We fit code marking in small dairies, each line built to one dairy's order. Every line now needs a station that reads the code on each pack's lid and throws out the packs it can't read, on a short conveyor of its own.

1. Volume: 40 stations a year.
2. Packs: round foil cups, 88 mm across the foot, 94 mm at the top, 40 mm tall, up to 0.3 kg, with shiny lids 110 mm across. They come in single file at 0.29 m/s, never closer than 150 mm between centres. Bad packs may follow one another.
3. Neighbours: the gap between the two machines is 3.4 m. Packs arrive 965 mm above the floor and are taken over at 840 mm. A lone pack must get on and off without a push from the next.
4. Floor strip 900 mm wide, one side along a wall. Mass under 100 kg.
5. Supplies: a 230 V plug from overhead, at most 300 W; air at 6 bar. The line's stop circuit comes on an 8-pole M12 plug and its network on a 4-pole one.
6. Room from 0 to 30 °C. The belt is rinsed at up to 80 °C. Protection IP54.
7. It bears 200 N from a hand leaning where bad packs collect, and 150 N on the front controls.
8. Moving parts within reach push with no more than 150 N, and crushing gaps stay at 25 mm or more (ISO 13854). An emergency stop halts the belt and vents the air.
9. Fitters re-aim the readers by hand when a lid print changes. The station also carries one vision sensor, whose task each dairy sets.
10. Parts and labour: 14,000 euros or less.
11. Our shop does sheet metal and machining. The press brake folds up to 2 m, and there is no budget for moulds or press tools.

## Design

## What the packs and the two machines set

At 0.29 m/s, packs 150 mm apart pass every 0.52 s. That is all the time there is to clear one bad pack before the next.

The handover heights leave 125 mm of fall. I put the belt at 900 mm and make each end a 30° slide. Tan 30° is 0.58, well above the 0.3 or so that I expect for foil on steel, so a lone pack moves by its own weight. The slides' lips lie at about 964 and 850 mm.

## Choices weighed

| Question | Option | At the brief's limits | Result |
|---|---|---|---|
| Removing a pack | Gripper from above | About 460 mm of travel in 0.52 s, a mean of 0.9 m/s before gripping or following the belt | Too slow, too dear |
| | Pusher from one side | Its return stroke passes the next lid by about 5 mm; 20 ms of valve delay uses that up | Rejected |
| | Sweep, alternately left and right | 150 mm in 0.19 s; the next lid is still 36 mm short of the blade | Chosen; needs two trays |
| Driving the sweep | Electric axis | Needs a servo drive and a safe force limit | Loses on the cost aim |
| | Air cylinder | A locked regulator limits the force | Chosen |
| Chain tension | Sliding idler | Must follow about 20 mm in a hot rinse | Rejected |
| | Chain hanging behind the drive | Takes up growth by itself | Chosen; the drive end is 273 mm deep |
| Side members | One length | 3.38 m against a 2 m brake | Can't be folded |
| | Three lengths, spliced | The longest is 1,864 mm | Chosen |

## The sweep

A rodless cylinder of 25 mm bore and 150 mm stroke hangs across the lane. At 6 bar it would push with 295 N. At 3 bar, 147 N would leave only 2 % below the limit, and regulator and gauge can stray by more, so the regulator is key-locked at 2.5 bar: 0.25 × 491 mm² = 123 N. Bringing carriage, blade and pack, 0.93 kg, to 0.8 m/s within 15 mm takes 20 N.

The blade stands 105 mm beside the bore and 82 mm below it. A jam therefore loads the guide with 13 and 10 N m, and I order a ball rail good for 40.

With a barrel of the usual length the carriage would close to 18 mm from each end cap, over a 6.5 mm step. I order barrel and piston 16 mm longer at the same stroke, which leaves 18 + 8 = 26 mm. The deck has an ear 8 mm wide on each side to carry the caps.

The upright reader looks down at y = 90 and the valve fires with the pack at y = 145. That leaves 55 / 286 = 0.19 s for decoding. The belt runs on about 50 mm during the stroke, and the guide rails are open for 281 mm there.

## Belt, drive and frame

The flat-top chain runs on ten working teeth. A 30:1 worm gearbox turns at 45 rpm, which gives 0.286 m/s. Twenty-one packs and the top run weigh 9.4 kg. At a friction of 0.25 they need 23 N, or 1.4 N m at the shaft, against 25 N m rated and 50 N m peak. At peak the 20 mm shaft sees 16 × 50,000 / (π × 20³) = 32 MPa in torsion. Flanged ball bearing units carry both shafts.

An 80 °C rinse lengthens the 6.8 m chain by about 39 mm more than the frame. The sag of a new chain grows from about 90 to 125 mm and stays some 20 mm above the lower flange. The polyethylene wear strips grow by up to about 11 mm. Each is fixed at its first screw and has 12 mm to move. Grades of polyethylene differ by more than that last millimetre, so the growth must be worked out with the supplier's figure, and the slots and gaps lengthened if it is higher.

The sides are 2 mm channels. A hand's 200 N at a tray's outer edge puts 200 × 420 / 130 = 646 N on the nearer side, and the bridge adds about 80 N. Between stands 2,540 mm apart that makes 378 N m, and over a section of 14,800 mm³ it gives 26 MPa. Sheet of 3 mm would add 12 kg and threaten the mass limit.

## Where people lean

Each tray rests on two tapered cheeks, welded to a back plate that is bolted through the web into cross bars. With 200 N at an outer corner, one cheek alone sees 108 MPa. Pushing the controls with 150 N gives 82 MPa in the nearer post above its gusset. The legs' slotted tops see about 133 MPa if all four share the load evenly, and more if they don't. At 82 kg, about 220 N at the box's height would tip the unanchored station, so its feet are anchored.

## Readers that can be re-aimed

Glare differs with angle, so one reader looks straight down and one looks in at a slant, both through a window in the deck. They ride on 10 mm rods in slit cross clamps. The sensor arm hangs on its clamp with about 1 N m. An M5 screw drawn to 3 kN holds 2 × 0.15 × 3,000 × 0.005 = 4.5 N m, less what it takes to bend the block.

## Pieces

| Pieces | Material | Process, and what it asks |
|---|---|---|
| Sides, guards, trays, legs, posts, paddles, basket hangers, barrel angle | 304, 1.5 to 4 mm | Laser and brake; inside radii 1.5 to 5 mm |
| Deck, splices, brackets, saddles, cheeks, tray backs, ribs, torque arm, basket clamps, sensor plates | 304, 2 to 4 mm | Laser; threads and countersinks afterwards |
| Columns, foot bars, conduit | 304 tube | Sawn; drain holes under the columns |
| Rods, mast, guide rails | 304 bright bar | Cut and chamfered |
| Cross bars, axles, shafts, spacers, rod heads, pins, mast foot | 303 | Turned; flats and keyways milled |
| Cross clamps, trigger holder | 6061-T6 | Sawn from bar, bores reamed |
| Return rollers | Acetal | Turned |
| Wear strips | HDPE | Sawn, drilled |
| Mounting plate | Galvanised DX51D | Laser |
| Interface board | FR4 | Etched, assembled |

At 40 a year no piece repays a tool. Chain, sprockets, bearings, gearmotor, encoder, inverter, air units, enclosure, readers and sensors are bought.

## Wiring, air and stopping

Mains comes down a conduit to the control box. Line, encoder and inverter cables lie in a wire basket beside the conveyor. The line plugs into two M12 sockets underneath. Air passes the regulator, dump valve and pressure switch to a bistable valve, whose spool stays put without power. The emergency stop sits on the end of the box over the sweep. Through a safety relay it opens both safe-torque-off inputs and vents the air.

## Assembly and service

One side lies flat with the cross bars and axles standing in its holes, and the rollers drop over them; the other side is laid on and bolted. Stands, drive and chain follow, then rails and legs, the deck with its cylinder, the lower rods, the box, the readers and last the trays. A chain link comes out when the cold sag reaches 110 mm; at 125 mm, a hot rinse would lay the chain on the lower flanges.

## Check against the brief

The model that follows doesn't yet have the torque limiter that the push at the belt asks for; it must be in it before release.

| Need | Verdict |
|---|---|
| 40 a year | Met: no piece needs its own tooling |
| Packs, 0.29 m/s, 150 mm apart | 0.286 m/s at 1,350 rpm is 1.5 % short; the inverter must be set for 1,370 rpm, which gives 0.29; reading and throwing to be tested |
| 3.4 m gap, 965 and 840 mm | 3,395 mm over the motor cowl, only 5 mm to spare, so to be measured on site; sliding on and off to be tested |
| 900 mm strip | Met: 780 mm over the feet |
| Under 100 kg | First estimate 82 kg, sum of pieces about 91; to be weighed |
| 230 V, 300 W, 6 bar, M12 plugs | Connections met; power to be measured |
| 0 to 30 °C, 80 °C rinse | Room for a new chain's growth by calculation; a worn one can touch the lower flanges; to be tested. A link comes out at 110 mm of sag, measured at 20 °C: a rinse then brings √(110² + 125² − 90²) = 140 mm, and the flanges lie at about 145. The chain's growth can stray by more than those 5 mm, so one that sags 110 mm must be tried in a hot rinse. For the electrical and air units, the makers' temperature limits are still to be checked against 0 to 30 °C |
| IP54 | Box and inverter IP66, readers IP65; the whole to be tested |
| 200 N and 150 N | Cheeks and posts hold by calculation, at 108 and 82 MPa against a proof stress of about 210 MPa for 304; legs, deck and the trays' joints to the web to be tested |
| 150 N push | Sweep: 123 N by calculation at 2.5 bar, to be measured, and the stroke to be timed at that pressure. Missed at the belt, which can pull with 25 / 0.0616 = 406 N at rated torque. It needs a torque limiter between gearbox and head shaft, which makes the drive wider. Still to be worked out are a limiter that keeps its setting in the rinse, what carries the gearbox, which now hangs on the head shaft, and the new width. Set to 6 N m, four times what the belt needs, it holds the pull to 1.2 × 6 / 0.0586 = 123 N even if it slips a fifth late and the sprocket pulls at its shortest arm, 61.6 × cos 18° = 58.6 mm; to be measured |
| 25 mm gaps | 26 mm at the rear legs, and 18 + 8 = 26 mm between the carriage and each end cap of the lengthened cylinder; both to be measured |
| Emergency stop | Provided; to be tested |
| Re-aiming, vision sensor | Re-aiming provided: the upright reader's clamp slides 34 mm and turns 148°, the slanting one's 66 mm and 220°; their grip, less the block's bending, is to be tested. One vision sensor is fitted; as set, the sensor looks down beside the lane until a dairy gives it a task |
| 14,000 euros | Not costed, so open until parts and labour are priced; air drive, flat sheet and catalogue units serve it, the cylinder made to order doesn't |
| Shop limits | Met for metal and plastics: longest fold 1,864 mm; the interface board needs a board maker |

Two more weak spots remain. A pack hard against a guide rail can brush the waiting blade with about 1 mm of its lid. The 9 mm rail spacers must be shortened to bring the rails inward; by how much is to be worked out before release. At 50 N m the key presses on the nylon sprocket with 59 MPa; the torque limiter, slipping at 1.2 × 6 = 7.2 N m at most, must hold that to 59 × 7.2 / 50 = 8.5 MPa.

design.py (build123d, millimetres) builds the pieces and their assembly, and ends with product, the parts list, where each made piece names the folder of its shop programs. Its other words: bodies: what moves as one, the first standing still; joins: how the copies of a body hold; joints: a tree, each at 0 in the pose drawn; stops: copies that meet at the end of a range; couples: gears, screws, belts and cables; cables: drawn only; order: each copy with the way it comes from, and how far; show: about six seconds of the product at work; yearly: how many are made in a year; spec: the ratings, loads, sizes and flows of such a product; drives: what moves each axis; tools: tool points with their payload; unit: two parts of one bought reducer or screw. Part 1 of 4:

FILE: design.py
"""Code-reading and reject station for round dairy packs, on its flat-top chain conveyor.

x runs across the belt toward the wall, y along it the way the packs travel, z up from the floor.
"""
import math
from contextlib import contextmanager

from build123d import *


# ---- Sheet and screws
BEND_R = {0.5: 1, 1.5: 1.5, 2: 2, 3: 4, 4: 5}  # inside radius by thickness
CLEAR = {3: 3.4, 4: 4.5, 5: 5.5, 6: 6.6, 8: 9, 10: 11, 12: 13}
PITCH = {3: 0.5, 4: 0.7, 5: 0.8, 6: 1, 8: 1.25, 10: 1.5, 12: 1.75}
TAP_DRILL = {3: 2.5, 4: 3.3, 5: 4.2, 6: 5, 8: 6.8}
SUNK_HEAD = {4: 9, 5: 11.2}  # ISO 10642
WASHER = {4: (4.3, 9, 0.8), 6: (6.4, 12, 1.6), 8: (8.4, 16, 1.6)}  # ISO 7089: bore, outside, thickness
NUT = {4: (7, 3.2), 5: (8, 4.7), 6: (10, 5.2), 8: (13, 6.8), 10: (16, 8.4), 12: (18, 10.8)}  # ISO 4032: flats, height
THIN_NUT = {8: 4, 12: 6}  # ISO 4035
LOCK_NUT = {5: 6.2, 6: 7, 10: 11.4}  # ISO 7040: height
CLINCH_HOLE, CLINCH_D, STANDOFF_HOLE = {4: 5.4, 5: 6.4}, {4: 7.9, 5: 8.7}, 4.2
LOCK_WASHER = {4: (4.1, 7.6, 0.9), 5: (5.1, 9.2, 1.2), 6: (6.1, 11.8, 1.6), 8: (8.1, 14.8, 2)}  # DIN 127 B
LUG_T = 0.8
BREAK, LEAD_IN = 0.5, 1  # chamfers on turned ends
PORT_D, PORT_PITCH, PORT_DEEP = 9.73, 0.907, 8  # G1/8, ISO 228

# ---- Conveyor
BELT_Z = 900
CHAIN_PITCH, CHAIN_W, SLAT_T, SLAT_GAP = 38.1, 114.3, 4, 2.5  # 820-K450 flat-top chain, ISO 4348
KNUCKLE_D, KNUCKLE_W, PIN_DROP = 11, 42, 7  # the hinge pins lie this far under the belt's top
TEETH, SPAN_LINKS = 10, 84
SPROCKET_R = CHAIN_PITCH / 2 / math.sin(math.pi / TEETH)
SPROCKET_W, HUB_D, HUB_L = 30, 50, 16
SHAFT_Z = BELT_Z - PIN_DROP - SPROCKET_R
IDLER_Y = -1100
HEAD_Y = IDLER_Y + SPAN_LINKS * CHAIN_PITCH
RETURN_LINKS, SAG_LINKS, BACK_BEND = 70, 15, 17  # behind the drive the chain hangs 90 deep, which tensions it; at 110, measured cold, a link is taken out
SIDE_X, SIDE_T, SIDE_LOW, SIDE_TOP = 65, 2, 733, 888
SIDE_LOWS, SKIRT_Y = {"short": SIDE_LOW, "long": SIDE_LOW, "drive": 615}, 1750  # the drive sides slope down round the hanging chain
TOP_FLANGE, LOW_FLANGE, SIDE_NOSE = 40, 20, 90  # the nose runs past each shaft
FLANGE_SHORT = 12  # the top flange ends before the shaft
SPLICE_Y, SPLICE_Z, SPLICE_PITCH, SPLICE_ROWS, SPLICE_GAP = (-315, 1550), 822, 40, 3, 1
SPLICE_W, SPLICE_H, SPLICE_T, SPLICE_HOLE = 66, 106, 3, 8.4
STRIP_X, STRIP_W, STRIP_T, STRIP_SINK = 38, 30, 8, 1  # wear strips, with their screw heads sunk under the chain
STRIP_RAMP = 30  # the chain runs on to each strip over a ramp
STRIP_RAMP_L = STRIP_T / math.tan(math.radians(STRIP_RAMP))
STRIP_L, STRIP_SCREWS = {"short": 760, "long": 1180}, {"short": (35, 380, 725), "long": (35, 405, 775, 1145)}
STRIP_GAP, STRIP_TRAVEL = 12, (-4, 12)  # behind its first screw a strip slides in slots, from a 0 C room to an 80 C wash
BAR_D, BAR_L, BAR_THREAD = 16, 2 * (SIDE_X - SIDE_T), 22  # cross bars
SPIGOT_D, SPIGOT_L, SPIGOT_FLAT, SPIGOT_PLAY = 12, 1.8, 5, 0.15  # a D-hole in each web locates a bar and keeps it from turning
ROLLER_D, ROLLER_Z, ROLLER_Y = 25, 750, (-800, -200, 125, 675, 1225, 1564)
AXLE_Y = (-500, 400, 950, 1395)  # more rollers, on captive axles, so that the slack run stays off the flanges
ROLLER_BORE, ROLLER_L = BAR_D + 0.25, BAR_L - 1
STOP_BOLT_Y, STOP_BOLT_Z = (-190, -96), 873
RAIL_D, RAIL_Z, RAIL_BOLT_Z, RAIL_SPACER = 10, 908, 862, 9
RAIL_BRACKET_W, RAIL_BRACKET_T, RAIL_BRACKET_Z = 30, 3, (849, 911)
RAIL_Y = {"short": (-1080, 40), "long": (321, 2070)}  # open between them, where the packs are thrown out
RAIL_BRACKET_Y = {"short": (-900, -265, 5), "long": (338, 970, 1880)}
SHAFT_D, SHAFT_HOLE = 20, 36
GUARD_T, GUARD_W, GUARD_UNDER, GUARD_SCREWS = 2, BAR_L - 1, 60, (-40, 60)  # end guards, outward from each shaft
CHUTE, CHUTE_WALL = 30, 22  # packs slide on to the belt and off it by their own weight
CHUTE_EDGE = {"short": (-14, BELT_Z + 3), "drive": (61, BELT_Z - 33)}  # where each chute meets the chain
CHUTE_SLOPE = math.tan(math.radians(CHUTE))
LOW_NUT_X = 53  # clinch nuts in the lower flanges
HEAD_SHAFT_X, IDLER_SHAFT_X = (-190, 144), (-102, 102)
KEY_W, KEY_L, KEY_DEEP, SPROCKET_KEY_X = 6, 40, 3.5, HUB_L / 2  # DIN 6885 A
BEARING_BOLTS, BEARING_FLANGE, BEARING_GRUB = 90, 12, 29  # UCFL204
ARM_L, ARM_T, ARM_SPACER, ARM_CIRCLE = 110, 4, 45, 75  # torque arm
ENCODER_OUT, TETHER_T, TETHER_W, TETHER_STEP = 37, 0.5, 20, 75  # the encoder rides on the shaft; a cranked spring leaf only keeps it from turning
GEARBOX_W, WORM_OFFSET, MOTOR_DROP, GEAR_RATIO = 76, 40, 78, 30  # size 040 worm gearbox
GEARBOX_X = -(SIDE_X + ARM_SPACER + ARM_T + GEARBOX_W / 2)
MOTOR_D, MOTOR_L = 122, 190  # IEC 63 B14
STAND_Y, SADDLE_L, SADDLE_T, SADDLE_Z, SADDLE_BOLTS, SADDLE_BOLT_Z = (-560, 1980), 110, 3, (745, 815), 76, 795
TUBE_WALL, FOOT_BAR, FOOT_BAR_Z, FOOT_X, FOOT_H = 2, (750, 50, 30), 45, 340, 28
FOOT_D, ANCHOR_HOLES = 100, 76  # once levelled, each foot is anchored to the floor with two M8
COLUMN_W, COLUMN_WALL, COLUMN_TOP = 40, 1.5, 810  # a column runs up beside each web
COLUMN_X = SIDE_X + SADDLE_T + COLUMN_W / 2
DRAIN_D = 6  # vents and drains each column through its foot bar
COLUMN_L = COLUMN_TOP - FOOT_BAR_Z - FOOT_BAR[2]
HANGER_Y, HANGER_W, HANGER_T = ROLLER_Y[2::2], 30, 4
BASKET_Y, BASKET_Z, BASKET_W, BASKET_H, MESH, MESH_COUNT, WIRE_D = -25, 620, 100, 50, 85, 21, 4
BASKET_X = -(SIDE_X + HANGER_T + WIRE_D + BASKET_W / 2)
INVERTER_AT, INVERTER, INVERTER_SCREWS, HEAT_SINK, EAR_T = (1845, 735), (140, 190, 117), (100, 208), 32, 3
INVERTER_GLANDS = dict(mains=(0, 55, 6), control=(25, 87, 6), motor=(-25, 87, 8))  # along its underside, out from the web, cable
SOCKET_BOX_Y, SOCKET_BOX, SOCKET_WALL, SOCKET_LID = 1424, (120, 188, 33), 2, 4
SOCKET_SCREWS, SOCKET_LID_SCREWS = (2 * LOW_NUT_X, 204), (110, 178)
SOCKETS, SOCKET_HOLE, SOCKET_Z = {"Signal": -25, "Network": 5}, 16.2, 17.5  # the line plugs in from the wall's side
SOCKET_GLAND = (-30, -SOCKET_BOX[1] / 2, SOCKET_Z)
FRAME_EARTHS, MOTOR_EARTH = ((1690, 810), (1945, 855)), (25, -88, -30)
REGULATOR_Y, REGULATOR_Z, REGULATOR_SCREWS = 520, 820, 28
PACK_D, PACK_FOOT_D, PACK_H, FOIL_D, PLEATS = 94, 88, 38, 110, 36
PACK_Y = (-930, -796, -606, -449, -259, 23, 281, 472, 745, 966, 1160, 1374, 1589)
TUCKED_Y, REJECT_Y = (23, 281, 472), -259  # lids that are folded down; the pack that is thrown out

# ---- Trays, bridge and rejector
TRAY_L, TRAY_W, TRAY_H, TRAY_T, TRAY_Y = 290, 220, 45, 1.5, 172
TRAY_TOP = {-1: 893, 1: 879}
CHEEK_T, CHEEK_ROOT, CHEEK_TIP = 2, 46, 11
TRAY_BACK_W, TRAY_BACK_T, TRAY_BOLTS, TRAY_BOLT_Z = 210, 4, 180, 822
LEG_W, LEG_T, LEG_LOW, LEG_TOP, LEG_REACH = 40, 4, 850, 1023, 197
LEG_Y = RAIL_BRACKET_Y["short"][-1], RAIL_BRACKET_Y["long"][0]
LEG_X = SIDE_X + RAIL_SPACER + RAIL_BRACKET_T
LEG_SLOT_TOP, LEG_SLOT_END = 972, 184
DECK_W, DECK_Y, DECK_T, DECK_BOLT_X = 320, (LEG_Y[0] - LEG_W / 2, LEG_Y[1] + LEG_W / 2), 3, (112, 145)
DECK_Z = LEG_TOP + DECK_T
WINDOW_AT, WINDOW = (17, 97), (114, 122)  # the readers look through it
CYLINDER_Y, CYLINDER_L, CYLINDER_W, CYLINDER_H, END_CAP, BORE, STROKE = 274, 346, 58, 48, 22, 25, 150  # long enough to leave 26 between carriage and end caps
PADDLE_X = 62.5
PADDLE_RANGE = [PADDLE_X - STROKE / 2, PADDLE_X + STROKE / 2]
CYLINDER_SCREWS, PORT_X, DECK_EARS = (318, 36), 162, (336, 70)  # the deck's ears carry the end caps
FINGER_GAP = 26  # from carriage and paddle to the rear legs; ISO 13854 asks 25
CARRIAGE_L, CARRIAGE_Y, CARRIAGE_Z, CARRIAGE_SCREWS = 100, (246, LEG_Y[1] - LEG_W / 2 - FINGER_GAP), 962, (44, 30)
GUIDE_Y, GUIDE_W, GUIDE_H = -12, 12, 8  # the cylinder's ball rail bears the blade's moments, 13 and 10 N m in a jam
PADDLE_T, PADDLE_FLANGE, PADDLE_Y, BLADE_W, BLADE_LOW, PADDLE_RIB = 2, 35, (140, CARRIAGE_Y[1]), 57, 906, 13
VALVE_AT, VALVE, VALVE_SCREWS = (90, 280), (62, 35, 22), ((-20, -11), (20, -11))
VALVE_OUTLET, VALVE_EXHAUST, VALVE_COIL_W = 10, 20, 17
SWITCH_AT, SWITCH, SWITCH_SCREWS = (-14, 326), (30, 26, 25), ((-9, -7), (9, -7))  # pressure switch
ELBOW_H, ELBOW_REACH = 14, 21
TUBE_TIE = (-240, 246, 1040)  # on the loop of the near air tube
DECK_EARTHS = ((-120, 205), (-64, 322))

# ---- Control box: u to the right and v up as seen from the lid, w out from its back
BOX_W, BOX_H, BOX_D, BASE_D, BOX_WALL, BOX_R = 310, 240, 160, 73, 3, 6
BOX_AT = (-68, 177, 1240)
LID_SHOULDER, LID_BEVEL, LID_NOTCH = 37, 22, 16
LID_SCREWS = [(u, v) for u in (-147, 0, 147) for v in (-112, 112)]
GASKET_T, GASKET_SHUT = 1, 0.8  # flat gaskets, free and squeezed
BOX_BOLTS = (220, 170)
CONTROL_HOLE, SELECTOR_U, BUTTON_U = 22.3, 0, 80  # IEC 60947-5-1
STOP_AT, STOP_TRAVEL = (-BOX_W / 2, -55, 115), 4  # the emergency stop, on the end of the lid that is over the rejector
POST_T, POST_W, POST_Y, GUSSET, POST_TOP = 3, 38, (46, 308), (92, 90), (1373, 1345)
RIB_W = 16  # stiffens each post behind the box
CONDUIT_X, CONDUIT_D, CONDUIT_WALL, CONDUIT_L, TAB_L = -38, 18, 1.5, 190, 50
MAINS_GLAND = (84, 32)  # u, w; M25 x 1.5
DUMP_GLAND = (-26, 56)  # M20 x 1.5, for one cable
GLANDS = dict(drive=(112, 56), beam=(43, 27), trigger=(26, 56), reed=(60, 56), vision=(-38, 27), power=(-58, 56), line=(-78, 27), data=(-98, 56), uplink=(-114, 27))  # M20 x 1.5
GLAND_SEALS, THIN_GLANDS = dict(Large=6, Medium=4.5, Small=3.5), dict(beam="Medium", vision="Medium", trigger="Small", reed="Small")  # each seal fits its cables
GLAND_WAYS = 3.3  # two cables pass each twin gland, this far from its axis
PLATE, PLATE_T, PLATE_W, PLATE_SCREWS = (276, 196), 2, 13, (260, 176)
DIN_W, DIN_H = 35, 7.5  # top-hat rail, EN 60715
DIN_RAILS = dict(device=(-10, 48, 232), terminal=(-66, -58, 130), mains=(101, -58, 40))  # u, v, length
DUCT_W, DUCT_H, DUCT_SLOTS = 25, 40, 12.5
DUCT_AT, DUCT_L = (122, 25), 100
LANE_V = -17  # the middle of the open lane in which the rows are wired
FIXING_IN = 8  # screws from the ends of rails and ducts
DEVICE_U = dict(breaker=95, supply=54, controller=-15, stop=-64, ready=-84, switch=-108)
TERMINALS, TERMINAL_W, END_STOP_W = 20, 5.2, 8
BOARD, BOARD_T, BOARD_AT, BOARD_HOLES, STANDOFF_H = (78, 56), 1.6, (40, -60), (69, 20), 8
BOARD_ROW, BOARD_PLUGS = 22, {"trigger": -27, "valve": -15, "beam": -3, "edge": 9, "near reed": 20, "far reed": 29}  # its screw terminals
BOARD_SCREW_HOLE, BOARD_UPPER_PLUGS = 3.2, {"24 V": -27.5, "0 V": -15, "stop relay": -3, "controller": 15}
PLATE_EARTH = (130, -68)

# ---- Rods and sensors
ROD_D, ROD_BORE = 10, 10.03  # h9 rod in a reamed bore
CLAMP_W, CLAMP_END, CLAMP_SPAN, PINCH, SLIT, PINCH_SEAT = 16, 17, 14, 10.5, 1.5, 4.5
CLAMP_R, CLAMP_MOUTH, PINCH_BORE = 2, 10.8, 9
HOLDER_L, HOLDER_Y, HOLDER_Z = 34, (-12, 8), (-9, 19)
HEAD_D, HEAD_FACE, HEAD_BACK = 20, 16, 12
SWIVEL_L, SWIVEL_BORE, SWIVEL_DEEP = 9, 10.1, 9.5  # each sensor's plate turns on a pin in its head
SWIVEL_NECK, SWIVEL_GROOVE = 9, 5  # a grub screw from the side locks the pin by its groove, with the sensor in place
MAST_Y, MAST_L, MAST_SEAT, MAST_FOOT, MAST_THREAD, MAST_GRUB_Z = 10, 285, 4, (28, 22), 11, 14
BRIDGE_Z, HEAD_Z, MAST_TIES = 1059, 1202, (1104, 1172)
# Where each block and head is set: along its rod, turned about it, and for a head its plate's turn on the face
CLAMPED = dict(beam=(-28, 93.5), barrel=(-173, 90), reflector=(185, 82), trigger=(66, 90), edge=(110, -90), arm=(-30, 95), slant=(62, -65), plumb=(-112, 180))
HEADS = dict(barrel=(-120, -3, 94.5), reflector=(-112, 90, 90), edge=(155, 90, -90), slant=(54, 0, -103), plumb=(-37, -90, 90), vision=(184, -94, 166))
RODS = dict(bridge=(-42, 118), beam=(-185, 195), barrel=(-132, 12), reflector=(-123, 27), trigger=(-42, 136), edge=(-26, 170), head=(-126, 14), arm=(-42, 202), slant=(-12, 66), plumb=(-64, 14))  # ends, from the clamp that carries each
SETTINGS = {  # all that each loosened clamp allows while the others stay as drawn
    "trigger lead": [-38, 41.5], "edge height": [-113.4, 2.5],
    "edge tie": [-79.2, 52.2], "mast tie": [-62.4, 19.2],
    "head": {"slide": [-38.4, 102.5], "turn": [-30, 15]},
    "arm": {"slide": [-30.2, 14], "turn": [-10, 81]},
    "plumb reader": {"slide": [-3.5, 30.2], "turn": [-38, 110]},
    "slant reader": {"slide": [-29.2, 37], "turn": [-190, 30]},
    "vision sensor": {"slide": [-55.5, 5.5], "turn": [-180, 180]},
}
TIE_FIRST = {"edge height": {"edge tie": SETTINGS["edge tie"][1]}, "head": {"mast tie": SETTINGS["mast tie"][0]}}  # a tie in the way is slid along with its leads
SENSOR_PLATE_T, ANGLE_T = 4, 2
READER, READER_PIVOT, READER_OFFSET = (43, 24), 33, 14
READER_Z = (13, 41, 60)  # where lens cover, shell and back end
READER_SOCKETS = (-10, 10)
READER_SCREWS = ((-16, 16), (16, 16))  # from the pivot
# As it is set, the vision sensor looks down beside the lane; the readers do the checking
VISION, VISION_DROP, VISION_SCREWS = (59, 40, 38), 11, ((-20, 14), (23, 8))
REFLECTOR, REFLECTOR_AT, REFLECTOR_SCREWS = (40, 56, 7), (-36, -24), 46
BARREL_AT = (-11, 20)  # the sensor's hole in its angle: along the beam, out from the rod head
VISION_SOCKETS = ((1, 22), (-12, 11))
EDGE_EYE = (108, 31)
TRIGGER_SCREWS, TRIGGER_SCREW_H, TRIGGER_TILT = 25.4, 11, 12  # tilted toward the middle of the lane

X, Y, Z = Vector(1, 0, 0), Vector(0, 1, 0), Vector(0, 0, 1)
CUT = Mode.SUBTRACT
UP = (Align.CENTER, Align.CENTER, Align.MIN)


def grid(size, at=(0, 0)):
    return [(at[0] + a * size[0] / 2, at[1] + b * size[1] / 2) for a in (-1, 1) for b in (-1, 1)]


def pair(middle, pitch):
    return middle - pitch / 2, middle + pitch / 2


SIDE_ENDS = (IDLER_Y - SIDE_NOSE, *pair(SPLICE_Y[0], SPLICE_GAP), *pair(SPLICE_Y[1], SPLICE_GAP), HEAD_Y + SIDE_NOSE)
SIDE_Y = {"short": SIDE_ENDS[:2], "long": SIDE_ENDS[2:4], "drive": SIDE_ENDS[4:]}
SPLICE_HOLES = [(y, SPLICE_PITCH * (row - (SPLICE_ROWS - 1) / 2)) for y in pair(0, SPLICE_PITCH) for row in range(SPLICE_ROWS)]
SPLICE_BOLTS = [(middle + y, SPLICE_Z + z) for middle in SPLICE_Y for y, z in SPLICE_HOLES]
FLANGE_Y = IDLER_Y + FLANGE_SHORT, HEAD_Y - FLANGE_SHORT
STRIP_ROW = ("short", "long", "long")
STRIPS = [(length, FLANGE_Y[0] + sum(STRIP_L[before] + STRIP_GAP for before in STRIP_ROW[:k])) for k, length in enumerate(STRIP_ROW)]
PADDLE_SCREWS = grid(CARRIAGE_SCREWS, (0, sum(CARRIAGE_Y) / 2 - CYLINDER_Y))
CROSS_BARS = [
    *[(y, ROLLER_Z) for y in ROLLER_Y],
    *[(y, STOP_BOLT_Z) for y in STOP_BOLT_Y],
    *[(y, RAIL_BOLT_Z) for ys in RAIL_BRACKET_Y.values() for y in ys],
    *[(y, TRAY_BOLT_Z) for y in pair(TRAY_Y, TRAY_BOLTS)],
    *[(y, SADDLE_BOLT_Z) for stand in STAND_Y for y in pair(stand, SADDLE_BOLTS)],
    (HEAD_Y - ARM_L, SHAFT_Z),
]


# ---- Features that many pieces share
def facing(point, way, x_dir=None):
    """A place at point whose z runs along way."""
    return Plane(point, x_dir=x_dir, z_dir=way).location


def slab(xs, ys, zs, mode=Mode.ADD):
    with Locations((sum(xs) / 2, sum(ys) / 2, sum(zs) / 2)):
        Box(abs(xs[1] - xs[0]), abs(ys[1] - ys[0]), abs(zs[1] - zs[0]), mode=mode)


def boss(d, start, way, length, mode=Mode.ADD):
    with Locations(facing(start, way)):
        Cylinder(d / 2, length, align=UP, mode=mode)


def bore(d, start, way, length):
    boss(d, start, way, length, CUT)


def blind_thread(d, start, way, length):
    """A tapped hole, drilled four pitches deeper."""
    deep = length + 4 * PITCH[d]
    bore(d, start, way, length)
    bore(TAP_DRILL[d], start, way, deep)
    with Locations(facing(Vector(start) + way * deep, way)):
        Cone(TAP_DRILL[d] / 2, 0, 0.3 * TAP_DRILL[d], align=UP, mode=CUT)


def hexagon(flats, z):
    with BuildSketch(Plane.XY.offset(z)) as outline:
        RegularPolygon(flats / 2, 6, major_radius=False)
    return outline.sketch


def profile(*points):
    """Half section (radius, z) of a round piece."""
    with BuildSketch(Plane.XZ) as half:
        Polygon(*points, align=None)
    return half.sketch


def folded(plane, t, *corners):
    """Section of bent sheet, through the corners of its middle line."""
    with BuildSketch(plane) as section:
        with BuildLine():
            FilletPolyline(*corners, radius=BEND_R[t] + t / 2)
        trace(line_width=t)
    return section.sketch


# ---- Conveyor frame
WEB_NUTS = {(1, "long"): [(y, REGULATOR_Z) for y in pair(REGULATOR_Y, REGULATOR_SCREWS)], (-1, "drive"): grid(INVERTER_SCREWS, INVERTER_AT)}
LOW_NUTS = {"short": [IDLER_Y - y for y in GUARD_SCREWS], "long": pair(SOCKET_BOX_Y, SOCKET_SCREWS[1]), "drive": [HEAD_Y + y for y in GUARD_SCREWS]}


def d_hole():
    with BuildSketch() as section:
        Circle(SPIGOT_D / 2)
        with Locations((0, SPIGOT_FLAT)):
            Rectangle(SPIGOT_D, SPIGOT_D, align=(Align.CENTER, Align.MIN), mode=CUT)
    return section.sketch


def side_member(length, hand):
    """A channel with its flanges inward. The origin is on its lower outer edge; hand is -1 on the near side."""
    (y0, y1), low, m = SIDE_Y[length], SIDE_LOWS[length], SIDE_T / 2
    high, web, below_bend = SIDE_TOP - low, Plane((0, 0, -low), Y, X), SIDE_TOP - 3 * SIDE_T
    with BuildPart() as side:
        extrude(folded(Plane.XZ.offset(-y0), SIDE_T, (-hand * LOW_FLANGE, m), (-hand * m, m), (-hand * m, high - m), (-hand * TOP_FLANGE, high - m)), y1 - y0, dir=Y)
        if length != "long":  # where the chain turns, the web rises in place of the flange: it walls the chute and keeps fingers from the sprocket
            root, tip = (FLANGE_Y[0], y0) if length == "short" else (FLANGE_Y[1], y1)
            start = root + math.copysign(SIDE_T, tip - root)
            slab((-TOP_FLANGE, TOP_FLANGE), (root, tip), (below_bend - low, high), CUT)
            with BuildSketch(web) as wall:
                rise = max(0, start - tip) * CHUTE_SLOPE
                Polygon((start, below_bend), (tip, below_bend), (tip, BELT_Z + CHUTE_WALL + rise), (start, BELT_Z + CHUTE_WALL), align=None)
                fillet(wall.vertices().sort_by(Axis.Y)[2:], 4)
            extrude(amount=SIDE_T, dir=X * -hand)
        if length == "drive":
            with BuildSketch(web):
                Polygon((y0, low), (SKIRT_Y, low), (SKIRT_Y, low + 3 * SIDE_T), (y0, SIDE_LOW), align=None)
            extrude(amount=LOW_FLANGE, both=True, mode=CUT)
        with BuildSketch(web):
            with Locations([at for at in CROSS_BARS if y0 < at[0] < y1]):
                add(d_hole())
            for y in (y for y in AXLE_Y if y0 < y < y1):
                with Locations((y, ROLLER_Z)):
                    Circle(SPIGOT_D / 2)
            with Locations([at for at in SPLICE_BOLTS if y0 < at[0] < y1]):
                Circle(SPLICE_HOLE / 2)
            if length != "long":
                with Locations((IDLER_Y if length == "short" else HEAD_Y, SHAFT_Z)):
                    Circle(SHAFT_HOLE / 2)
                    with GridLocations(BEARING_BOLTS, 0, 2, 1):
                        Circle(CLEAR[10] / 2)
            if (hand, length) == (-1, "drive"):
                with Locations(*FRAME_EARTHS):
                    Circle(CLEAR[4] / 2)
            if (hand, length) in WEB_NUTS:
                with Locations(WEB_NUTS[hand, length]):
                    Circle(CLINCH_HOLE[5] / 2)
        extrude(amount=SIDE_T, both=True, mode=CUT)
        with BuildSketch(Plane.XY.offset(high)):
            for strip, start in STRIPS:
                for along in (along for along in STRIP_SCREWS[strip] if y0 < start + along < y1):
                    with Locations((hand * (STRIP_X - SIDE_X), start + along)):
                        if along == STRIP_SCREWS[strip][0]:
                            Circle(CLEAR[5] / 2)
                        else:
                            SlotCenterPoint((0, sum(STRIP_TRAVEL) / 2), (0, STRIP_TRAVEL[1]), CLEAR[5])
        extrude(amount=-SIDE_T, mode=CUT)
        for y in LOW_NUTS[length]:
            bore(CLINCH_HOLE[5], (hand * (LOW_NUT_X - SIDE_X), y, 0), Z, SIDE_T)
    return side.part


def make_near_short_side():
    return side_member("short", -1)


def make_near_long_side():
    return side_member("long", -1)


def make_near_drive_side():
    return side_member("drive", -1)


def make_far_short_side():
    return side_member("short", 1)


def make_far_long_side():
    return side_member("long", 1)


def make_far_drive_side():
    return side_member("drive", 1)


def make_splice_plate():
    with BuildPart() as plate:
        with BuildSketch():
            RectangleRounded(SPLICE_W, SPLICE_H, 4)
            with Locations(SPLICE_HOLES):
                Circle(SPLICE_HOLE / 2, mode=CUT)
        extrude(amount=SPLICE_T)
    return plate.part


def wear_strip(length):
    with BuildPart() as strip:
        slab(pair(0, STRIP_W), (0, STRIP_L[length]), (0, STRIP_T))
        with BuildSketch(Plane.YZ):
            Polygon((0, 0), (STRIP_RAMP_L, STRIP_T), (0, STRIP_T), align=None)
        extrude(amount=STRIP_W, both=True, mode=CUT)
        with Locations([(0, y, STRIP_T) for y in STRIP_SCREWS[length]]):
            CounterSinkHole(CLEAR[5] / 2, SUNK_HEAD[5] / 2 + STRIP_SINK, STRIP_T, 90)
    return strip.part


def make_short_wear_strip():
    return wear_strip("short")


def make_long_wear_strip():
    return wear_strip("long")


def guard(length, slope):
    """Shuts the chain's turn in; its top is the chute from or to the next machine. The origin is under the shaft."""
    m, (edge, top) = GUARD_T / 2, CHUTE_EDGE[length]
    end, top = SIDE_NOSE + BEND_R[GUARD_T] + m, top - SIDE_LOWS[length]
    with BuildPart() as part:
        extrude(folded(Plane.YZ, GUARD_T, (edge, top), (end, top + slope * (end - edge)), (end, -m), (-GUARD_UNDER, -m)), GUARD_W / 2, both=True)
        fillet(part.edges().filter_by(Axis.Z).group_by(Axis.Y)[0], 4)
        for x in (-LOW_NUT_X, LOW_NUT_X):
            for y in GUARD_SCREWS:
                bore(CLEAR[5], (x, y, 0), -Z, GUARD_T)
    return part.part


def make_infeed_guard():
    return guard("short", CHUTE_SLOPE)


def make_end_guard():
    return guard("drive", -CHUTE_SLOPE)


def make_roller_axle():
    with BuildPart() as axle:
        boss(SPIGOT_D - 2 * SPIGOT_PLAY, (0, 0, -SPIGOT_L), Z, BAR_L + 2 * SPIGOT_L)
        chamfer(axle.edges().filter_by(GeomType.CIRCLE), BREAK)
        Cylinder(BAR_D / 2, BAR_L, align=UP)
    return axle.part


def make_cross_bar():
    with BuildPart() as bar:
        add(make_roller_axle())
        for shoulder, s in ((0, -1), (BAR_L, 1)):
            end = shoulder + s * SPIGOT_L
            slab(pair(0, BAR_D), (SPIGOT_FLAT - SPIGOT_PLAY, BAR_D), (shoulder, end), CUT)
            blind_thread(8, (0, 0, end), Z * -s, BAR_THREAD)
    return bar.part


def sleeve(d, hole, length):
    with BuildPart() as part:
        Cylinder(d / 2, length, align=UP)
        chamfer(part.edges().filter_by(GeomType.CIRCLE), BREAK)
        bore(hole, (0, 0, 0), Z, length)
    return part.part


def make_return_roller():
    return sleeve(ROLLER_D, ROLLER_BORE, ROLLER_L)


def make_rail_spacer():
    return sleeve(BAR_D, CLEAR[8], RAIL_SPACER)


def make_arm_spacer():
    return sleeve(BAR_D, CLEAR[8], ARM_SPACER)


def make_basket_spacer():
    return sleeve(BAR_D, CLEAR[6], WIRE_D)


def make_rail_bracket():
    with BuildPart() as bracket:
        with BuildSketch():
            with Locations((0, sum(RAIL_BRACKET_Z) / 2 - RAIL_BOLT_Z)):
                RectangleRounded(RAIL_BRACKET_W, RAIL_BRACKET_Z[1] - RAIL_BRACKET_Z[0], 2)
            Circle(CLEAR[8] / 2, mode=CUT)
        extrude(amount=RAIL_BRACKET_T)
    return bracket.part


def round_bar(d, ends):
    with BuildPart() as bar:
        Cylinder(d / 2, ends[1] - ends[0], align=UP)
        chamfer(bar.edges().filter_by(GeomType.CIRCLE), BREAK)
    return bar.part


def make_short_guide_rail():
    return round_bar(RAIL_D, RAIL_Y["short"])


def make_long_guide_rail():
    return round_bar(RAIL_D, RAIL_Y["long"])


def keyed_shaft(ends, keys):
    with BuildPart() as shaft:
        boss(SHAFT_D, (ends[0], 0, 0), X, ends[1] - ends[0])
        chamfer(shaft.edges().filter_by(GeomType.CIRCLE), LEAD_IN)
        with BuildSketch(Plane.XY.offset(SHAFT_D / 2)):
            with Locations([(x, 0) for x in keys]):
                SlotOverall(KEY_L, KEY_W)
        extrude(amount=-KEY_DEEP, mode=CUT)
    return shaft.part


def make_head_shaft():
    return keyed_shaft(HEAD_SHAFT_X, (SPROCKET_KEY_X, GEARBOX_X))


def make_idler_shaft():
    return keyed_shaft(IDLER_SHAFT_X, (SPROCKET_KEY_X,))


def make_torque_arm():
    with BuildPart() as arm:
        with BuildSketch() as outline:
            Circle(ARM_CIRCLE / 2 + 10)
            with Locations((-ARM_L / 2, 0)):
                SlotCenterToCenter(ARM_L, 34)
            Circle(SHAFT_HOLE / 2, mode=CUT)
            with PolarLocations(ARM_CIRCLE / 2, 4, 45):
                Circle(CLEAR[6] / 2, mode=CUT)
            with Locations((-ARM_L, 0)):
                Circle(CLEAR[8] / 2, mode=CUT)
        extrude(outline.sketch, ARM_T)
    return arm.part


def make_saddle():
    """Lies between a column and the web. The origin is midway between its bolts."""
    with BuildPart() as saddle:
        with BuildSketch():
            with Locations((0, sum(SADDLE_Z) / 2 - SADDLE_BOLT_Z)):
                RectangleRounded(SADDLE_L, SADDLE_Z[1] - SADDLE_Z[0], 6)
            with GridLocations(SADDLE_BOLTS, 0, 2, 1):
                Circle(CLEAR[8] / 2, mode=CUT)
        extrude(amount=SADDLE_T)
    return saddle.part


def box_tube(plane, w, h, wall):
    with BuildSketch(plane) as section:
        RectangleRounded(w, h, 2 * wall)
        RectangleRounded(w - 2 * wall, h - 2 * wall, wall, mode=CUT)
    return section.sketch


def make_column():
    with BuildPart() as column:
        extrude(box_tube(Plane.XY, COLUMN_W, COLUMN_W, COLUMN_WALL), COLUMN_L)
    return column.part


def make_foot_bar():
    with BuildPart() as bar:
        extrude(box_tube(Plane.YZ, *FOOT_BAR[1:], TUBE_WALL), FOOT_BAR[0] / 2, both=True)
        for x in (-FOOT_X, FOOT_X):
            bore(CLEAR[12], (x, 0, FOOT_BAR[2] / 2), -Z, FOOT_BAR[2])
        for x in (-COLUMN_X, COLUMN_X):
            bore(DRAIN_D, (x, 0, FOOT_BAR[2] / 2), -Z, FOOT_BAR[2])
    return bar.part


def make_basket_hanger():
    """The origin is its bolt hole, on the conveyor's side."""
    low, m = BASKET_Z - ROLLER_Z, HANGER_T / 2
    with BuildPart() as hanger:
        extrude(folded(Plane.XZ, HANGER_T, (-m, 20), (-m, low - m), (-BASKET_W, low - m)), HANGER_W / 2, both=True)
        fillet(hanger.edges().filter_by(Axis.X).group_by(Axis.Z)[-1] + hanger.edges().filter_by(Axis.Z).group_by(Axis.X)[0], 3)
        bore(CLEAR[8], (0, 0, 0), -X, HANGER_T)
        bore(CLEAR[6], (BASKET_X + SIDE_X, 0, low), -Z, HANGER_T)
    return hanger.part


def make_basket_clamp():
    with BuildPart() as clamp:
        with BuildSketch():
            RectangleRounded(HANGER_W + 6, HANGER_W - 6, 3)
            Circle(CLEAR[6] / 2, mode=CUT)
        extrude(amount=HANGER_T)
    return clamp.part


# ---- Trays
def make_tray():
    m, bend = TRAY_T / 2, TRAY_T + BEND_R[TRAY_T]
    a, b, relief = TRAY_L / 2, TRAY_W / 2, bend + 1
    with BuildPart() as tray:
        extrude(folded(Plane.XZ, TRAY_T, (m - a, TRAY_H), (m - a, m), (a - m, m), (a - m, TRAY_H)), b - relief, both=True)
        extrude(folded(Plane.YZ, TRAY_T, (m - b, TRAY_H), (m - b, m), (b - m, m), (b - m, TRAY_H)), a - relief, both=True)
        for s in (-1, 1):  # the walls meet corner to corner and are welded there
            slab((s * a, s * (a - TRAY_T)), pair(0, TRAY_W - 2 * TRAY_T - 0.4), (relief, TRAY_H))
            slab(pair(0, TRAY_L - 2 * TRAY_T - 0.4), (s * b, s * (b - TRAY_T)), (relief, TRAY_H))
        bore(8, (a - 20, 0, 0), Z, TRAY_T)  # drain
    return tray.part


def make_tray_cheek():
    with BuildPart() as cheek:
        with BuildSketch() as outline:
            Polygon((0, 0), (0, -CHEEK_ROOT), (12, -CHEEK_ROOT), (TRAY_L, -CHEEK_TIP), (TRAY_L, 0), align=None)
            fillet(outline.vertices().group_by(Axis.X)[-1], 2)
        extrude(amount=CHEEK_T)
    return cheek.part


def make_tray_back():
    """Its slots let each tray hang at its own height."""
    with BuildPart() as back:
        with BuildSketch():
            Rectangle(TRAY_BACK_W, CHEEK_ROOT, align=(Align.CENTER, Align.MAX))
            with Locations([(x, TRAY_BOLT_Z + TRAY_H - sum(TRAY_TOP.values()) / 2) for x in pair(0, TRAY_BOLTS)]):
                SlotCenterToCenter(TRAY_TOP[-1] - TRAY_TOP[1], CLEAR[8], rotation=90, mode=CUT)
        extrude(amount=TRAY_BACK_T)
    return back.part


# ---- Bridge
def make_leg():
    """The origin is the corner of its inner face and its top."""
    m = LEG_T / 2
    with BuildPart() as leg:
        extrude(folded(Plane.XZ, LEG_T, (m, LEG_LOW - LEG_TOP), (m, -m), (LEG_REACH - LEG_X, -m)), LEG_W / 2, both=True)
        fillet(leg.edges().filter_by(Axis.X).group_by(Axis.Z)[0] + leg.edges().filter_by(Axis.Z).group_by(Axis.X)[-1], 2)
        with BuildSketch(Plane.YZ):
            with Locations((0, (RAIL_BOLT_Z + LEG_SLOT_TOP) / 2 - LEG_TOP)):
                SlotCenterToCenter(LEG_SLOT_TOP - RAIL_BOLT_Z, CLEAR[8], rotation=90)
        extrude(amount=LEG_T, mode=CUT)
        with BuildSketch():
            with Locations(((DECK_BOLT_X[0] + LEG_SLOT_END) / 2 - LEG_X, 0)):
                SlotCenterToCenter(LEG_SLOT_END - DECK_BOLT_X[0], CLEAR[6])
        extrude(amount=-LEG_T, mode=CUT)
    return leg.part


DECK_BOLTS = [(s * x, y) for s in (-1, 1) for x in DECK_BOLT_X for y in LEG_Y]
DECK_TAPS = [(VALVE_AT[0] + x, VALVE_AT[1] + y) for x, y in VALVE_SCREWS]


def make_deck():
    with BuildPart() as deck:
        with BuildSketch():
            with Locations((0, sum(DECK_Y) / 2)):
                RectangleRounded(DECK_W, DECK_Y[1] - DECK_Y[0], 3)
            with Locations((0, CYLINDER_Y)):
                RectangleRounded(*DECK_EARS, 3)
            with Locations(WINDOW_AT):
                RectangleRounded(*WINDOW, 8, mode=CUT)
            with Locations([(x, CYLINDER_Y) for x in pair(0, DECK_EARS[0])]):  # notches for the cylinder's ports
                SlotCenterToCenter(DECK_EARS[0] - 2 * PORT_X, 20, mode=CUT)
            with Locations(*DECK_BOLTS, (0, MAST_Y)):
                Circle(CLEAR[6] / 2, mode=CUT)
            with Locations(grid(CYLINDER_SCREWS, (0, CYLINDER_Y))):
                Circle(CLEAR[5] / 2, mode=CUT)
            with Locations(SWITCH_AT):
                with Locations(*SWITCH_SCREWS):
                    Circle(CLEAR[4] / 2, mode=CUT)
            with Locations(*DECK_EARTHS):
                Circle(CLEAR[4] / 2, mode=CUT)
            with Locations(DECK_TAPS):
                Circle(3 / 2, mode=CUT)
        extrude(amount=DECK_T)
    return deck.part


def post(hand, top, tab):
    """An upright with a gusset folded under the box. The origin is on the deck, where the box's back meets the gusset's outer face."""
    m, high, bend = POST_T / 2, top - DECK_Z, POST_T + BEND_R[POST_T]
    middle = BOX_AT[1] - BOX_BOLTS[0] / 2 - POST_Y[0]
    with BuildPart() as part:
        extrude(folded(Plane.XY, POST_T, (-GUSSET[0], hand * m), (m, hand * m), (m, hand * POST_W)), high - (bend if tab else 0), dir=Z)
        with BuildSketch(Plane.XZ):
            Polygon((-GUSSET[0], 4), (-bend - 1, GUSSET[1]), (POST_T, GUSSET[1]), (POST_T, high), (-GUSSET[0], high), align=None)
        extrude(amount=bend + 1, dir=Y * hand, mode=CUT)
        if tab:  # carries the conduit
            extrude(folded(Plane.XZ.offset(-bend - 1), POST_T, (m, high - 2 * bend), (m, high - m), (TAB_L, high - m)), POST_W - bend - 1, dir=Y)
            bore(16.5, (CONDUIT_X - BOX_AT[0], (POST_W + bend + 1) / 2, high), -Z, POST_T)
        for z in pair(BOX_AT[2] - DECK_Z, BOX_BOLTS[1]):
            bore(CLEAR[6], (0, hand * middle, z), X, POST_T)
    return part.part


def make_front_post():
    return post(1, POST_TOP[0], True)


def make_rear_post():
    return post(-1, POST_TOP[1], False)


def make_front_rib():
    """Runs up the post and out along its tab."""
    high = POST_TOP[0] - DECK_Z
    with BuildPart() as rib:
        with BuildSketch() as outline:
            Polygon((0, 0), (RIB_W, 0), (RIB_W, high - RIB_W), (TAB_L, high - RIB_W), (TAB_L, high), (0, high), align=None)
            fillet(outline.vertices().sort_by(Axis.Y)[2:], POST_T + BEND_R[POST_T])
        extrude(amount=POST_T)
    return rib.part


def make_rear_rib():
    with BuildPart() as rib:
        with BuildSketch() as outline:
            Rectangle(RIB_W, POST_TOP[1] - DECK_Z, align=Align.MIN)
            fillet(outline.vertices().group_by(Axis.Y)[-1].sort_by(Axis.X)[-1], 10)
        extrude(amount=POST_T)
    return rib.part


def paddle(hand):
    """One of two angles set back to back. The origin is midway along the carriage's underside, below the cylinder's axis."""
    (y0, y1), m, deep = (y - CYLINDER_Y for y in PADDLE_Y), PADDLE_T / 2, CARRIAGE_Z - BLADE_LOW
    with BuildPart() as half:
        extrude(folded(Plane.XZ.offset(-y0), PADDLE_T, (hand * PADDLE_FLANGE, -m), (hand * m, -m), (hand * m, -deep)), y1 - y0, dir=Y)
        with BuildSketch(Plane.YZ):
            with Locations((y0 + BLADE_W, -PADDLE_RIB)):
                RectangleRounded(y1 - y0, deep, 5, align=(Align.MIN, Align.MAX))
        extrude(amount=PADDLE_T, both=True, mode=CUT)
        fillet(half.edges().filter_by(Axis.X).group_by(Axis.Z)[0], 4)
        for at in (at for at in PADDLE_SCREWS if hand * at[0] > 0):
            bore(CLEAR[5], (*at, 0), -Z, PADDLE_T)
    return half.part


def make_near_paddle():
    return paddle(-1)


def make_far_paddle():
    return paddle(1)


def make_conduit():
    with BuildPart() as tube:
        Cylinder(CONDUIT_D / 2, CONDUIT_L, align=UP)
        bore(CONDUIT_D - 2 * CONDUIT_WALL, (0, 0, 0), Z, CONDUIT_L)
    return tube.part


# ---- Rods, clamps and sensor plates
def make_mast_foot():
    with BuildPart() as foot:
        Cylinder(MAST_FOOT[0] / 2, MAST_FOOT[1], align=UP)
        chamfer(foot.edges().filter_by(GeomType.CIRCLE), BREAK)
        bore(ROD_BORE, (0, 0, MAST_SEAT), Z, MAST_FOOT[1])
        bore(CLEAR[6], (0, 0, 0), Z, MAST_SEAT)
        bore(6, (0, 0, MAST_GRUB_Z), X, MAST_FOOT[0])
    return foot.part


def make_mast():
    with BuildPart() as mast:
        add(round_bar(ROD_D, (0, MAST_L)))
        blind_thread(6, (0, 0, 0), Z, MAST_THREAD)
    return mast.part


def make_bridge_rod():
    return round_bar(ROD_D, RODS["bridge"])


def make_beam_rod():
    return round_bar(ROD_D, RODS["beam"])


def make_barrel_rod():
    return round_bar(ROD_D, RODS["barrel"])


def make_reflector_rod():
    return round_bar(ROD_D, RODS["reflector"])


def make_trigger_rod():
    return round_bar(ROD_D, RODS["trigger"])


def make_edge_rod():
    return round_bar(ROD_D, RODS["edge"])


def make_head_rod():
    return round_bar(ROD_D, RODS["head"])


def make_arm_rod():
    return round_bar(ROD_D, RODS["arm"])


def make_reader_rod():
    return round_bar(ROD_D, RODS["slant"])


def make_cross_clamp():
    """Two slit bores at right angles: the first along z at the origin, the second along y."""
    with BuildPart() as clamp:
        with BuildSketch(Plane.YZ.offset(-CLAMP_END)):
            RectangleRounded(CLAMP_W, CLAMP_W, CLAMP_R)
        extrude(amount=CLAMP_SPAN + 2 * CLAMP_END)
        for centre, out, along, across in ((Vector(), -X, Z, Y), (X * CLAMP_SPAN, X, Y, Z)):
            with Locations(facing(centre + along * CLAMP_W / 2, along)):
                CounterSinkHole(ROD_BORE / 2, CLAMP_MOUTH / 2, CLAMP_W, 90)
            with Locations(facing(centre + out * CLAMP_END / 2, across, X)):
                Box(CLAMP_END, CLAMP_W, SLIT, mode=CUT)
            screw = centre + out * PINCH
            bore(5, screw, -across, CLAMP_W)
            bore(CLEAR[5], screw, across, CLAMP_W)
            bore(PINCH_BORE, screw + across * PINCH_SEAT, across, CLAMP_W)
    return clamp.part


def make_rod_head():
    """The rod passes along x; a screw from the back bears on it, and the sensor's plate pivots on the face."""
    with BuildPart() as head:
        boss(HEAD_D, (0, 0, -HEAD_BACK), Z, HEAD_BACK + HEAD_FACE)
        chamfer(head.edges().filter_by(GeomType.CIRCLE), LEAD_IN)
        bore(SWIVEL_BORE, (0, 0, HEAD_FACE), -Z, SWIVEL_DEEP)
        bore(5, (0, 0, HEAD_FACE - SWIVEL_L / 2), Y, HEAD_D)
        bore(6, (0, 0, 0), -Z, HEAD_BACK)
        bore(ROD_BORE, (-HEAD_D / 2, 0, 0), X, HEAD_D)
    return head.part


def make_swivel_pin():
    with BuildPart() as pin:
        add(sleeve(ROD_D, 4, SWIVEL_L))
        with Locations((0, 0, (SWIVEL_L - SWIVEL_GROOVE) / 2)):
            add(ring(SWIVEL_NECK, 2 * ROD_D, SWIVEL_GROOVE), mode=CUT)
    return pin.part


def sensor_plate(corners, holes, pivots=((0, 0),)):
    """A flat plate on a rod head; the pivot screw is sunk under the sensor."""
    with BuildPart() as plate:
        with BuildSketch() as outline:
            Polygon(*corners, align=None)
            fillet(outline.vertices(), 4)
            for d, at in holes:
                with Locations(at):
                    Circle(d / 2, mode=CUT)
        extrude(amount=SENSOR_PLATE_T)
        with Locations([(*at, SENSOR_PLATE_T) for at in pivots]):
            CounterSinkHole(CLEAR[4] / 2, SUNK_HEAD[4] / 2, SENSOR_PLATE_T, 90)
    return plate.part


READER_PIVOTS = ((0, 0), (-READER_OFFSET, 0))
VISION_TAPS = [(x, y - VISION_DROP) for x, y in VISION_SCREWS]
REFLECTOR_TAPS = [(REFLECTOR_AT[0], y) for y in pair(REFLECTOR_AT[1], REFLECTOR_SCREWS)]


def make_reader_plate():
    return sensor_plate(((-24, -10), (21, -10), (21, 22), (-24, 22)), [(CLEAR[3], at) for at in READER_SCREWS], READER_PIVOTS)


def make_vision_plate():
    return sensor_plate(((-27, -16), (29, -16), (29, 3), (15, 9), (-27, 9)), [(4, at) for at in VISION_TAPS])


def make_reflector_plate():
    return sensor_plate(((-56, -54), (-14, -54), (-14, -10), (11, -10), (11, 10), (-56, 10)), [(4, at) for at in REFLECTOR_TAPS])


def make_edge_plate():
    reach, (low, top) = EDGE_EYE[0], pair(EDGE_EYE[1], 18)
    return sensor_plate(((-10, -10), (4, -10), (reach + 9, low), (reach + 9, top), (reach - 7, top), (-10, 8)), [(8.5, EDGE_EYE)])


def make_barrel_angle():
    m = ANGLE_T / 2
    with BuildPart() as angle:
        extrude(folded(Plane.XZ, ANGLE_T, (11, m), (BARREL_AT[0] - m, m), (BARREL_AT[0] - m, BARREL_AT[1] + 12)), 12, both=True)
        fillet(angle.edges().filter_by(Axis.X).group_by(Axis.Z)[-1] + angle.edges().filter_by(Axis.Z).group_by(Axis.X)[-1], 6)
        bore(CLEAR[4], (0, 0, 0), Z, ANGLE_T)
        bore(12.5, (0, 0, BARREL_AT[1]), -X, 20)
    return angle.part


TRIGGER_HOLES = [(s * math.cos(math.radians(TRIGGER_TILT)), TRIGGER_SCREW_H + s * math.sin(math.radians(TRIGGER_TILT))) for s in pair(0, TRIGGER_SCREWS)]


def make_trigger_holder():
    """Slides on the rod along x; the sensor is screwed to its back."""
    with BuildPart() as holder:
        slab(pair(0, HOLDER_L), HOLDER_Y, HOLDER_Z)
        with Locations(facing((HOLDER_L / 2, 0, 0), X)):
            CounterSinkHole(ROD_BORE / 2, CLAMP_MOUTH / 2, HOLDER_L, 90)
        bore(6, (0, 0, 0), -Y, -HOLDER_Y[0])
        for x, z in TRIGGER_HOLES:
            bore(CLEAR[3], (x, HOLDER_Y[0], z), Y, HOLDER_Y[1] - HOLDER_Y[0])
    return holder.part


# ---- Inside the control box
RAIL_FIXINGS = [(end, v) for u, v, length in DIN_RAILS.values() for end in pair(u, length - 2 * FIXING_IN)]
DUCT_FIXINGS = [(DUCT_AT[0], v) for v in pair(DUCT_AT[1], DUCT_L - 2 * FIXING_IN)]


def make_mounting_plate():
    with BuildPart() as plate:
        with BuildSketch():
            RectangleRounded(*PLATE, 4)
            with Locations(grid(PLATE_SCREWS)):
                Circle(CLEAR[4] / 2, mode=CUT)
            with Locations(*RAIL_FIXINGS, *DUCT_FIXINGS, PLATE_EARTH):
                Circle(CLINCH_HOLE[4] / 2, mode=CUT)
            with Locations(grid(BOARD_HOLES, BOARD_AT)):
                Circle(STANDOFF_HOLE / 2, mode=CUT)
        extrude(amount=PLATE_T)
    return plate.part


def make_interface_board():
    with BuildPart() as board:
        with BuildSketch():
            Rectangle(*BOARD)
            with Locations(grid(BOARD_HOLES)):
                Circle(BOARD_SCREW_HOLE / 2, mode=CUT)
        extrude(amount=BOARD_T)
    return board.part


# ---- Bought: fasteners
def shank(d, length):
    tip = min(0.12 * d, 0.6)
    return profile((0, -length), (d / 2 - tip, -length), (d / 2, tip - length), (d / 2, 0), (0, 0))


def make_bolt(d, length):
    with BuildPart() as bolt:
        extrude(hexagon(NUT[d][0], 0), {6: 4, 8: 5.3, 10: 6.4}[d])
        revolve(shank(d, length))
    return bolt.part


def make_cap_screw(d, length):
    head, key = {3: (5.5, 2.5), 4: (7, 3), 5: (8.5, 4), 6: (10, 5)}[d]
    with BuildPart() as screw:
        Cylinder(head / 2, d, align=UP)
        chamfer(screw.edges().sort_by(Axis.Z)[-1], d / 10)
        extrude(hexagon(key, d), -0.55 * d, mode=CUT)
        revolve(shank(d, length))
    return screw.part


def make_sunk_screw(d, length):
    with BuildPart() as screw:
        revolve(profile((0, -SUNK_HEAD[d] / 2), (SUNK_HEAD[d] / 2, 0), (0, 0)))
        revolve(shank(d, length))
        extrude(hexagon({4: 2.5, 5: 3}[d], 0), -0.44 * d, mode=CUT)
    return screw.part


def make_grub_screw(d, length):
    with BuildPart() as screw:
        revolve(shank(d, length))
        extrude(hexagon(d / 2, 0), -0.39 * d, mode=CUT)
    return screw.part


def make_nut(d, thin=False):
    with BuildPart() as nut:
        extrude(hexagon(NUT[d][0], 0), THIN_NUT[d] if thin else NUT[d][1])
        bore(d, (0, 0, 0), Z, d)
    return nut.part


def ring(hole, d, length):
    with BuildPart() as part:
        Cylinder(d / 2, length, align=UP)
        bore(hole, (0, 0, 0), Z, length)
    return part.part


def make_washer(d):
    return ring(*WASHER[d])


def make_lock_nut(d):
    with BuildPart() as nut:
        add(make_nut(d))
        add(ring(d, 0.9 * NUT[d][0], LOCK_NUT[d]))
    return nut.part


def make_lock_washer(d):
    return ring(*LOCK_WASHER[d])


def make_standoff():
    return ring(3, STANDOFF_HOLE, STANDOFF_H)


def make_clinch_nut(d):
    with BuildPart() as nut:
        revolve(profile((d / 2, -0.9), (CLINCH_HOLE[d] / 2, -0.9), (CLINCH_HOLE[d] / 2, 0), (CLINCH_D[d] / 2, 0), (CLINCH_D[d] / 2, 2), (d / 2, 2)))
    return nut.part


def make_key():
    with BuildPart() as key:
        with BuildSketch():
            SlotOverall(KEY_L, KEY_W)
        extrude(amount=KEY_W)
    return key.part


def make_rod_cap():
    with BuildPart() as cap:
        boss(ROD_D + 1.2, (0, 0, -2.5), Z, 4)
        fillet(cap.edges().sort_by(Axis.Z)[-1], 1)
        bore(ROD_D - 0.3, (0, 0, 0), -Z, 3)
    return cap.part

def cable_tie(bundle):
    """Drawn tight round a rod on z and a bundle of that width beside it at +x."""
    with BuildPart() as tie:
        with BuildSketch():
            for grow, mode in ((1, Mode.ADD), (-0.04, CUT)):
                Circle(ROD_D / 2 + grow, mode=mode)
                with Locations((5, 0)):
                    RectangleRounded(12.5 + 2 * grow, bundle + 2 * grow, 2.5 + grow, mode=mode)
        extrude(amount=1.8, both=True)
        slab((-ROD_D / 2 - 4.5, -ROD_D / 2 - 0.5), (-2.5, 2.5), (-2.8, 2.8))
    return tie.part


def make_cable_tie():
    return cable_tie(6.2)


def make_wide_cable_tie():
    return cable_tie(9.6)


# ---- Bought: chain and drive
def hanging(a, b, links):
    """The pins between a and b of so many links that hang in an arc."""
    chord = Vector(b) - Vector(a)
    bend = min((k / 100 for k in range(1, 1000)), key=lambda t: abs(CHAIN_PITCH * math.sin(math.radians(links * t / 2)) / math.sin(math.radians(t / 2)) - chord.length))
    pins = [Vector(a)]
    for k in range(links - 1):
        pins.append(pins[-1] + chord.normalized().rotate(Axis.Z, ((links - 1) / 2 - k) * bend) * CHAIN_PITCH)
    return [(pin.X, pin.Y) for pin in pins[1:]]


def make_chain():
    """The origin is on the idler shaft."""
    # The links are drawn as one closed loop
    span, half = SPAN_LINKS * CHAIN_PITCH, TEETH // 2
    wrap = [(SPROCKET_R * math.sin(k * math.pi / half), SPROCKET_R * math.cos(k * math.pi / half)) for k in range(half)]
    pins = [(k * CHAIN_PITCH, SPROCKET_R) for k in range(SPAN_LINKS)] + [(span + y, z) for y, z in wrap]
    knee = (CHAIN_PITCH * (RETURN_LINKS + math.cos(math.radians(BACK_BEND))), -SPROCKET_R - CHAIN_PITCH * math.sin(math.radians(BACK_BEND)))
    pins += hanging(pins[-1], knee, SAG_LINKS) + [knee]
    pins += [(k * CHAIN_PITCH, -SPROCKET_R) for k in range(RETURN_LINKS, 0, -1)] + [(-y, -z) for y, z in wrap]
    links = [Location(((a[0] + b[0]) / 2, (a[1] + b[1]) / 2), math.degrees(math.atan2(b[1] - a[1], b[0] - a[0]))) for a, b in zip(pins, pins[1:] + pins[:1])]
    edge, groove = (CHAIN_PITCH - SLAT_GAP) / 2, PIN_DROP - SLAT_T + 1
    slat = [Pos(-edge, groove), Pos(-edge, PIN_DROP), Pos(edge, PIN_DROP), Pos(edge, groove)]
    slats = Wire.make_polygon([(link * corner).position for link in links for corner in slat])
    under = PIN_DROP - SLAT_T
    flat = CHAIN_PITCH / 2 - math.sqrt(KNUCKLE_D ** 2 / 4 - under ** 2)
    backs = [[(link * Pos(s * flat, under)).position for s in (-1, 1)] for link in links]
    hinges = []
    for pin, (_, before), (start, end) in zip(pins, backs[-1:] + backs, backs):
        inward = (Vector(pin) - (before + start) / 2).normalized()
        hinges += [Edge.make_three_point_arc(before, Vector(pin) + inward * KNUCKLE_D / 2, start), Edge.make_line(start, end)]
    wing = Face(slats, [Wire.make_polygon([point for back in backs for point in back])])
    with BuildPart() as chain:
        extrude(Plane.YZ.offset(-KNUCKLE_W / 2) * Face(slats, [Wire(hinges)]), KNUCKLE_W, dir=X, clean=False)
        for s in (-1, 1):
            extrude(Plane.YZ.offset(s * KNUCKLE_W / 2) * wing, (CHAIN_W - KNUCKLE_W) / 2, dir=X * s, clean=s > 0)
    return chain.part


def keyed_bore(xs):
    bore(SHAFT_D, (xs[0], 0, 0), X, xs[1] - xs[0])
    slab(xs, pair(0, KEY_W), (0, SHAFT_D / 2 + 2.8), CUT)


def make_sprocket():
    with BuildPart() as sprocket:
        with BuildSketch(Plane.YZ):
            Circle(SPROCKET_R - 0.5)
            with PolarLocations(SPROCKET_R, 2 * TEETH, 90):  # double cut: every second gap works
                Circle(KNUCKLE_D / 2, mode=CUT)
        extrude(amount=SPROCKET_W / 2, both=True)
        boss(HUB_D, (SPROCKET_W / 2, 0, 0), X, HUB_L)
        keyed_bore((-SPROCKET_W / 2, SPROCKET_W / 2 + HUB_L))
        bore(6, ((SPROCKET_W + HUB_L) / 2, 0, 0), -Z, HUB_D / 2)
    return sprocket.part


def make_bearing_housing():
    with BuildPart() as housing:
        with BuildSketch():
            Circle(30)
            with GridLocations(BEARING_BOLTS, 0, 2, 1):
                Circle(11.5)
            Polygon((-49, -10.5), (-12, -27), (12, -27), (49, -10.5), (49, 10.5), (12, 27), (-12, 27), (-49, 10.5), align=None)
            with GridLocations(BEARING_BOLTS, 0, 2, 1):
                Circle(6, mode=CUT)
        extrude(amount=BEARING_FLANGE)
        boss(55, (0, 0, BEARING_FLANGE), Z, 13)
        boss(6, (0, 0, 19), Y, 36)  # grease nipple
        bore(28.3, (0, 0, 0), Z, 25)
        bore(36.1, (0, 0, 10.95), Z, 8.1)  # raceway
    return housing.part


def make_bearing_ring():
    with BuildPart() as inner:
        boss(28.2, (0, 0, 2.3), Z, 31)
        boss(36, (0, 0, 11), Z, 8)  # the balls and their cage
        bore(SHAFT_D, (0, 0, 0), Z, 34)
        bore(6, (0, 0, BEARING_GRUB), Y, 15)
    return inner.part


def make_gearbox_case():
    """The origin is the middle of the hollow output shaft, which runs along x; the motor hangs below."""
    with BuildPart() as case:
        slab((-30, 30), (-50, 68), (-50, 50))
        fillet(case.edges().filter_by(Axis.X), 12)
        boss(88, (-GEARBOX_W / 2, 0, 0), X, GEARBOX_W)
        boss(50, (0, WORM_OFFSET, 56), -Z, 56 + MOTOR_DROP)
        boss(90, (0, WORM_OFFSET, -MOTOR_DROP), Z, 9)
        bore(30.1, (-GEARBOX_W / 2, 0, 0), X, GEARBOX_W)
        bore(72, (-10.1, 0, 0), X, 20.2)
        bore(22, (0, WORM_OFFSET, -MOTOR_DROP), Z, MOTOR_DROP + 30)
        bore(12.1, (0, WORM_OFFSET, 30), Z, 16)
        for place in PolarLocations(ARM_CIRCLE / 2, 4, 45).local_locations:
            bore(6, (GEARBOX_W / 2, place.position.X, place.position.Y), -X, 12)
    return case.part


def make_worm_wheel():
    with BuildPart() as wheel:
        boss(30, (-GEARBOX_W / 2, 0, 0), X, GEARBOX_W)
        boss(61, (-10, 0, 0), X, 20)
        keyed_bore(pair(0, GEARBOX_W))
    return wheel.part
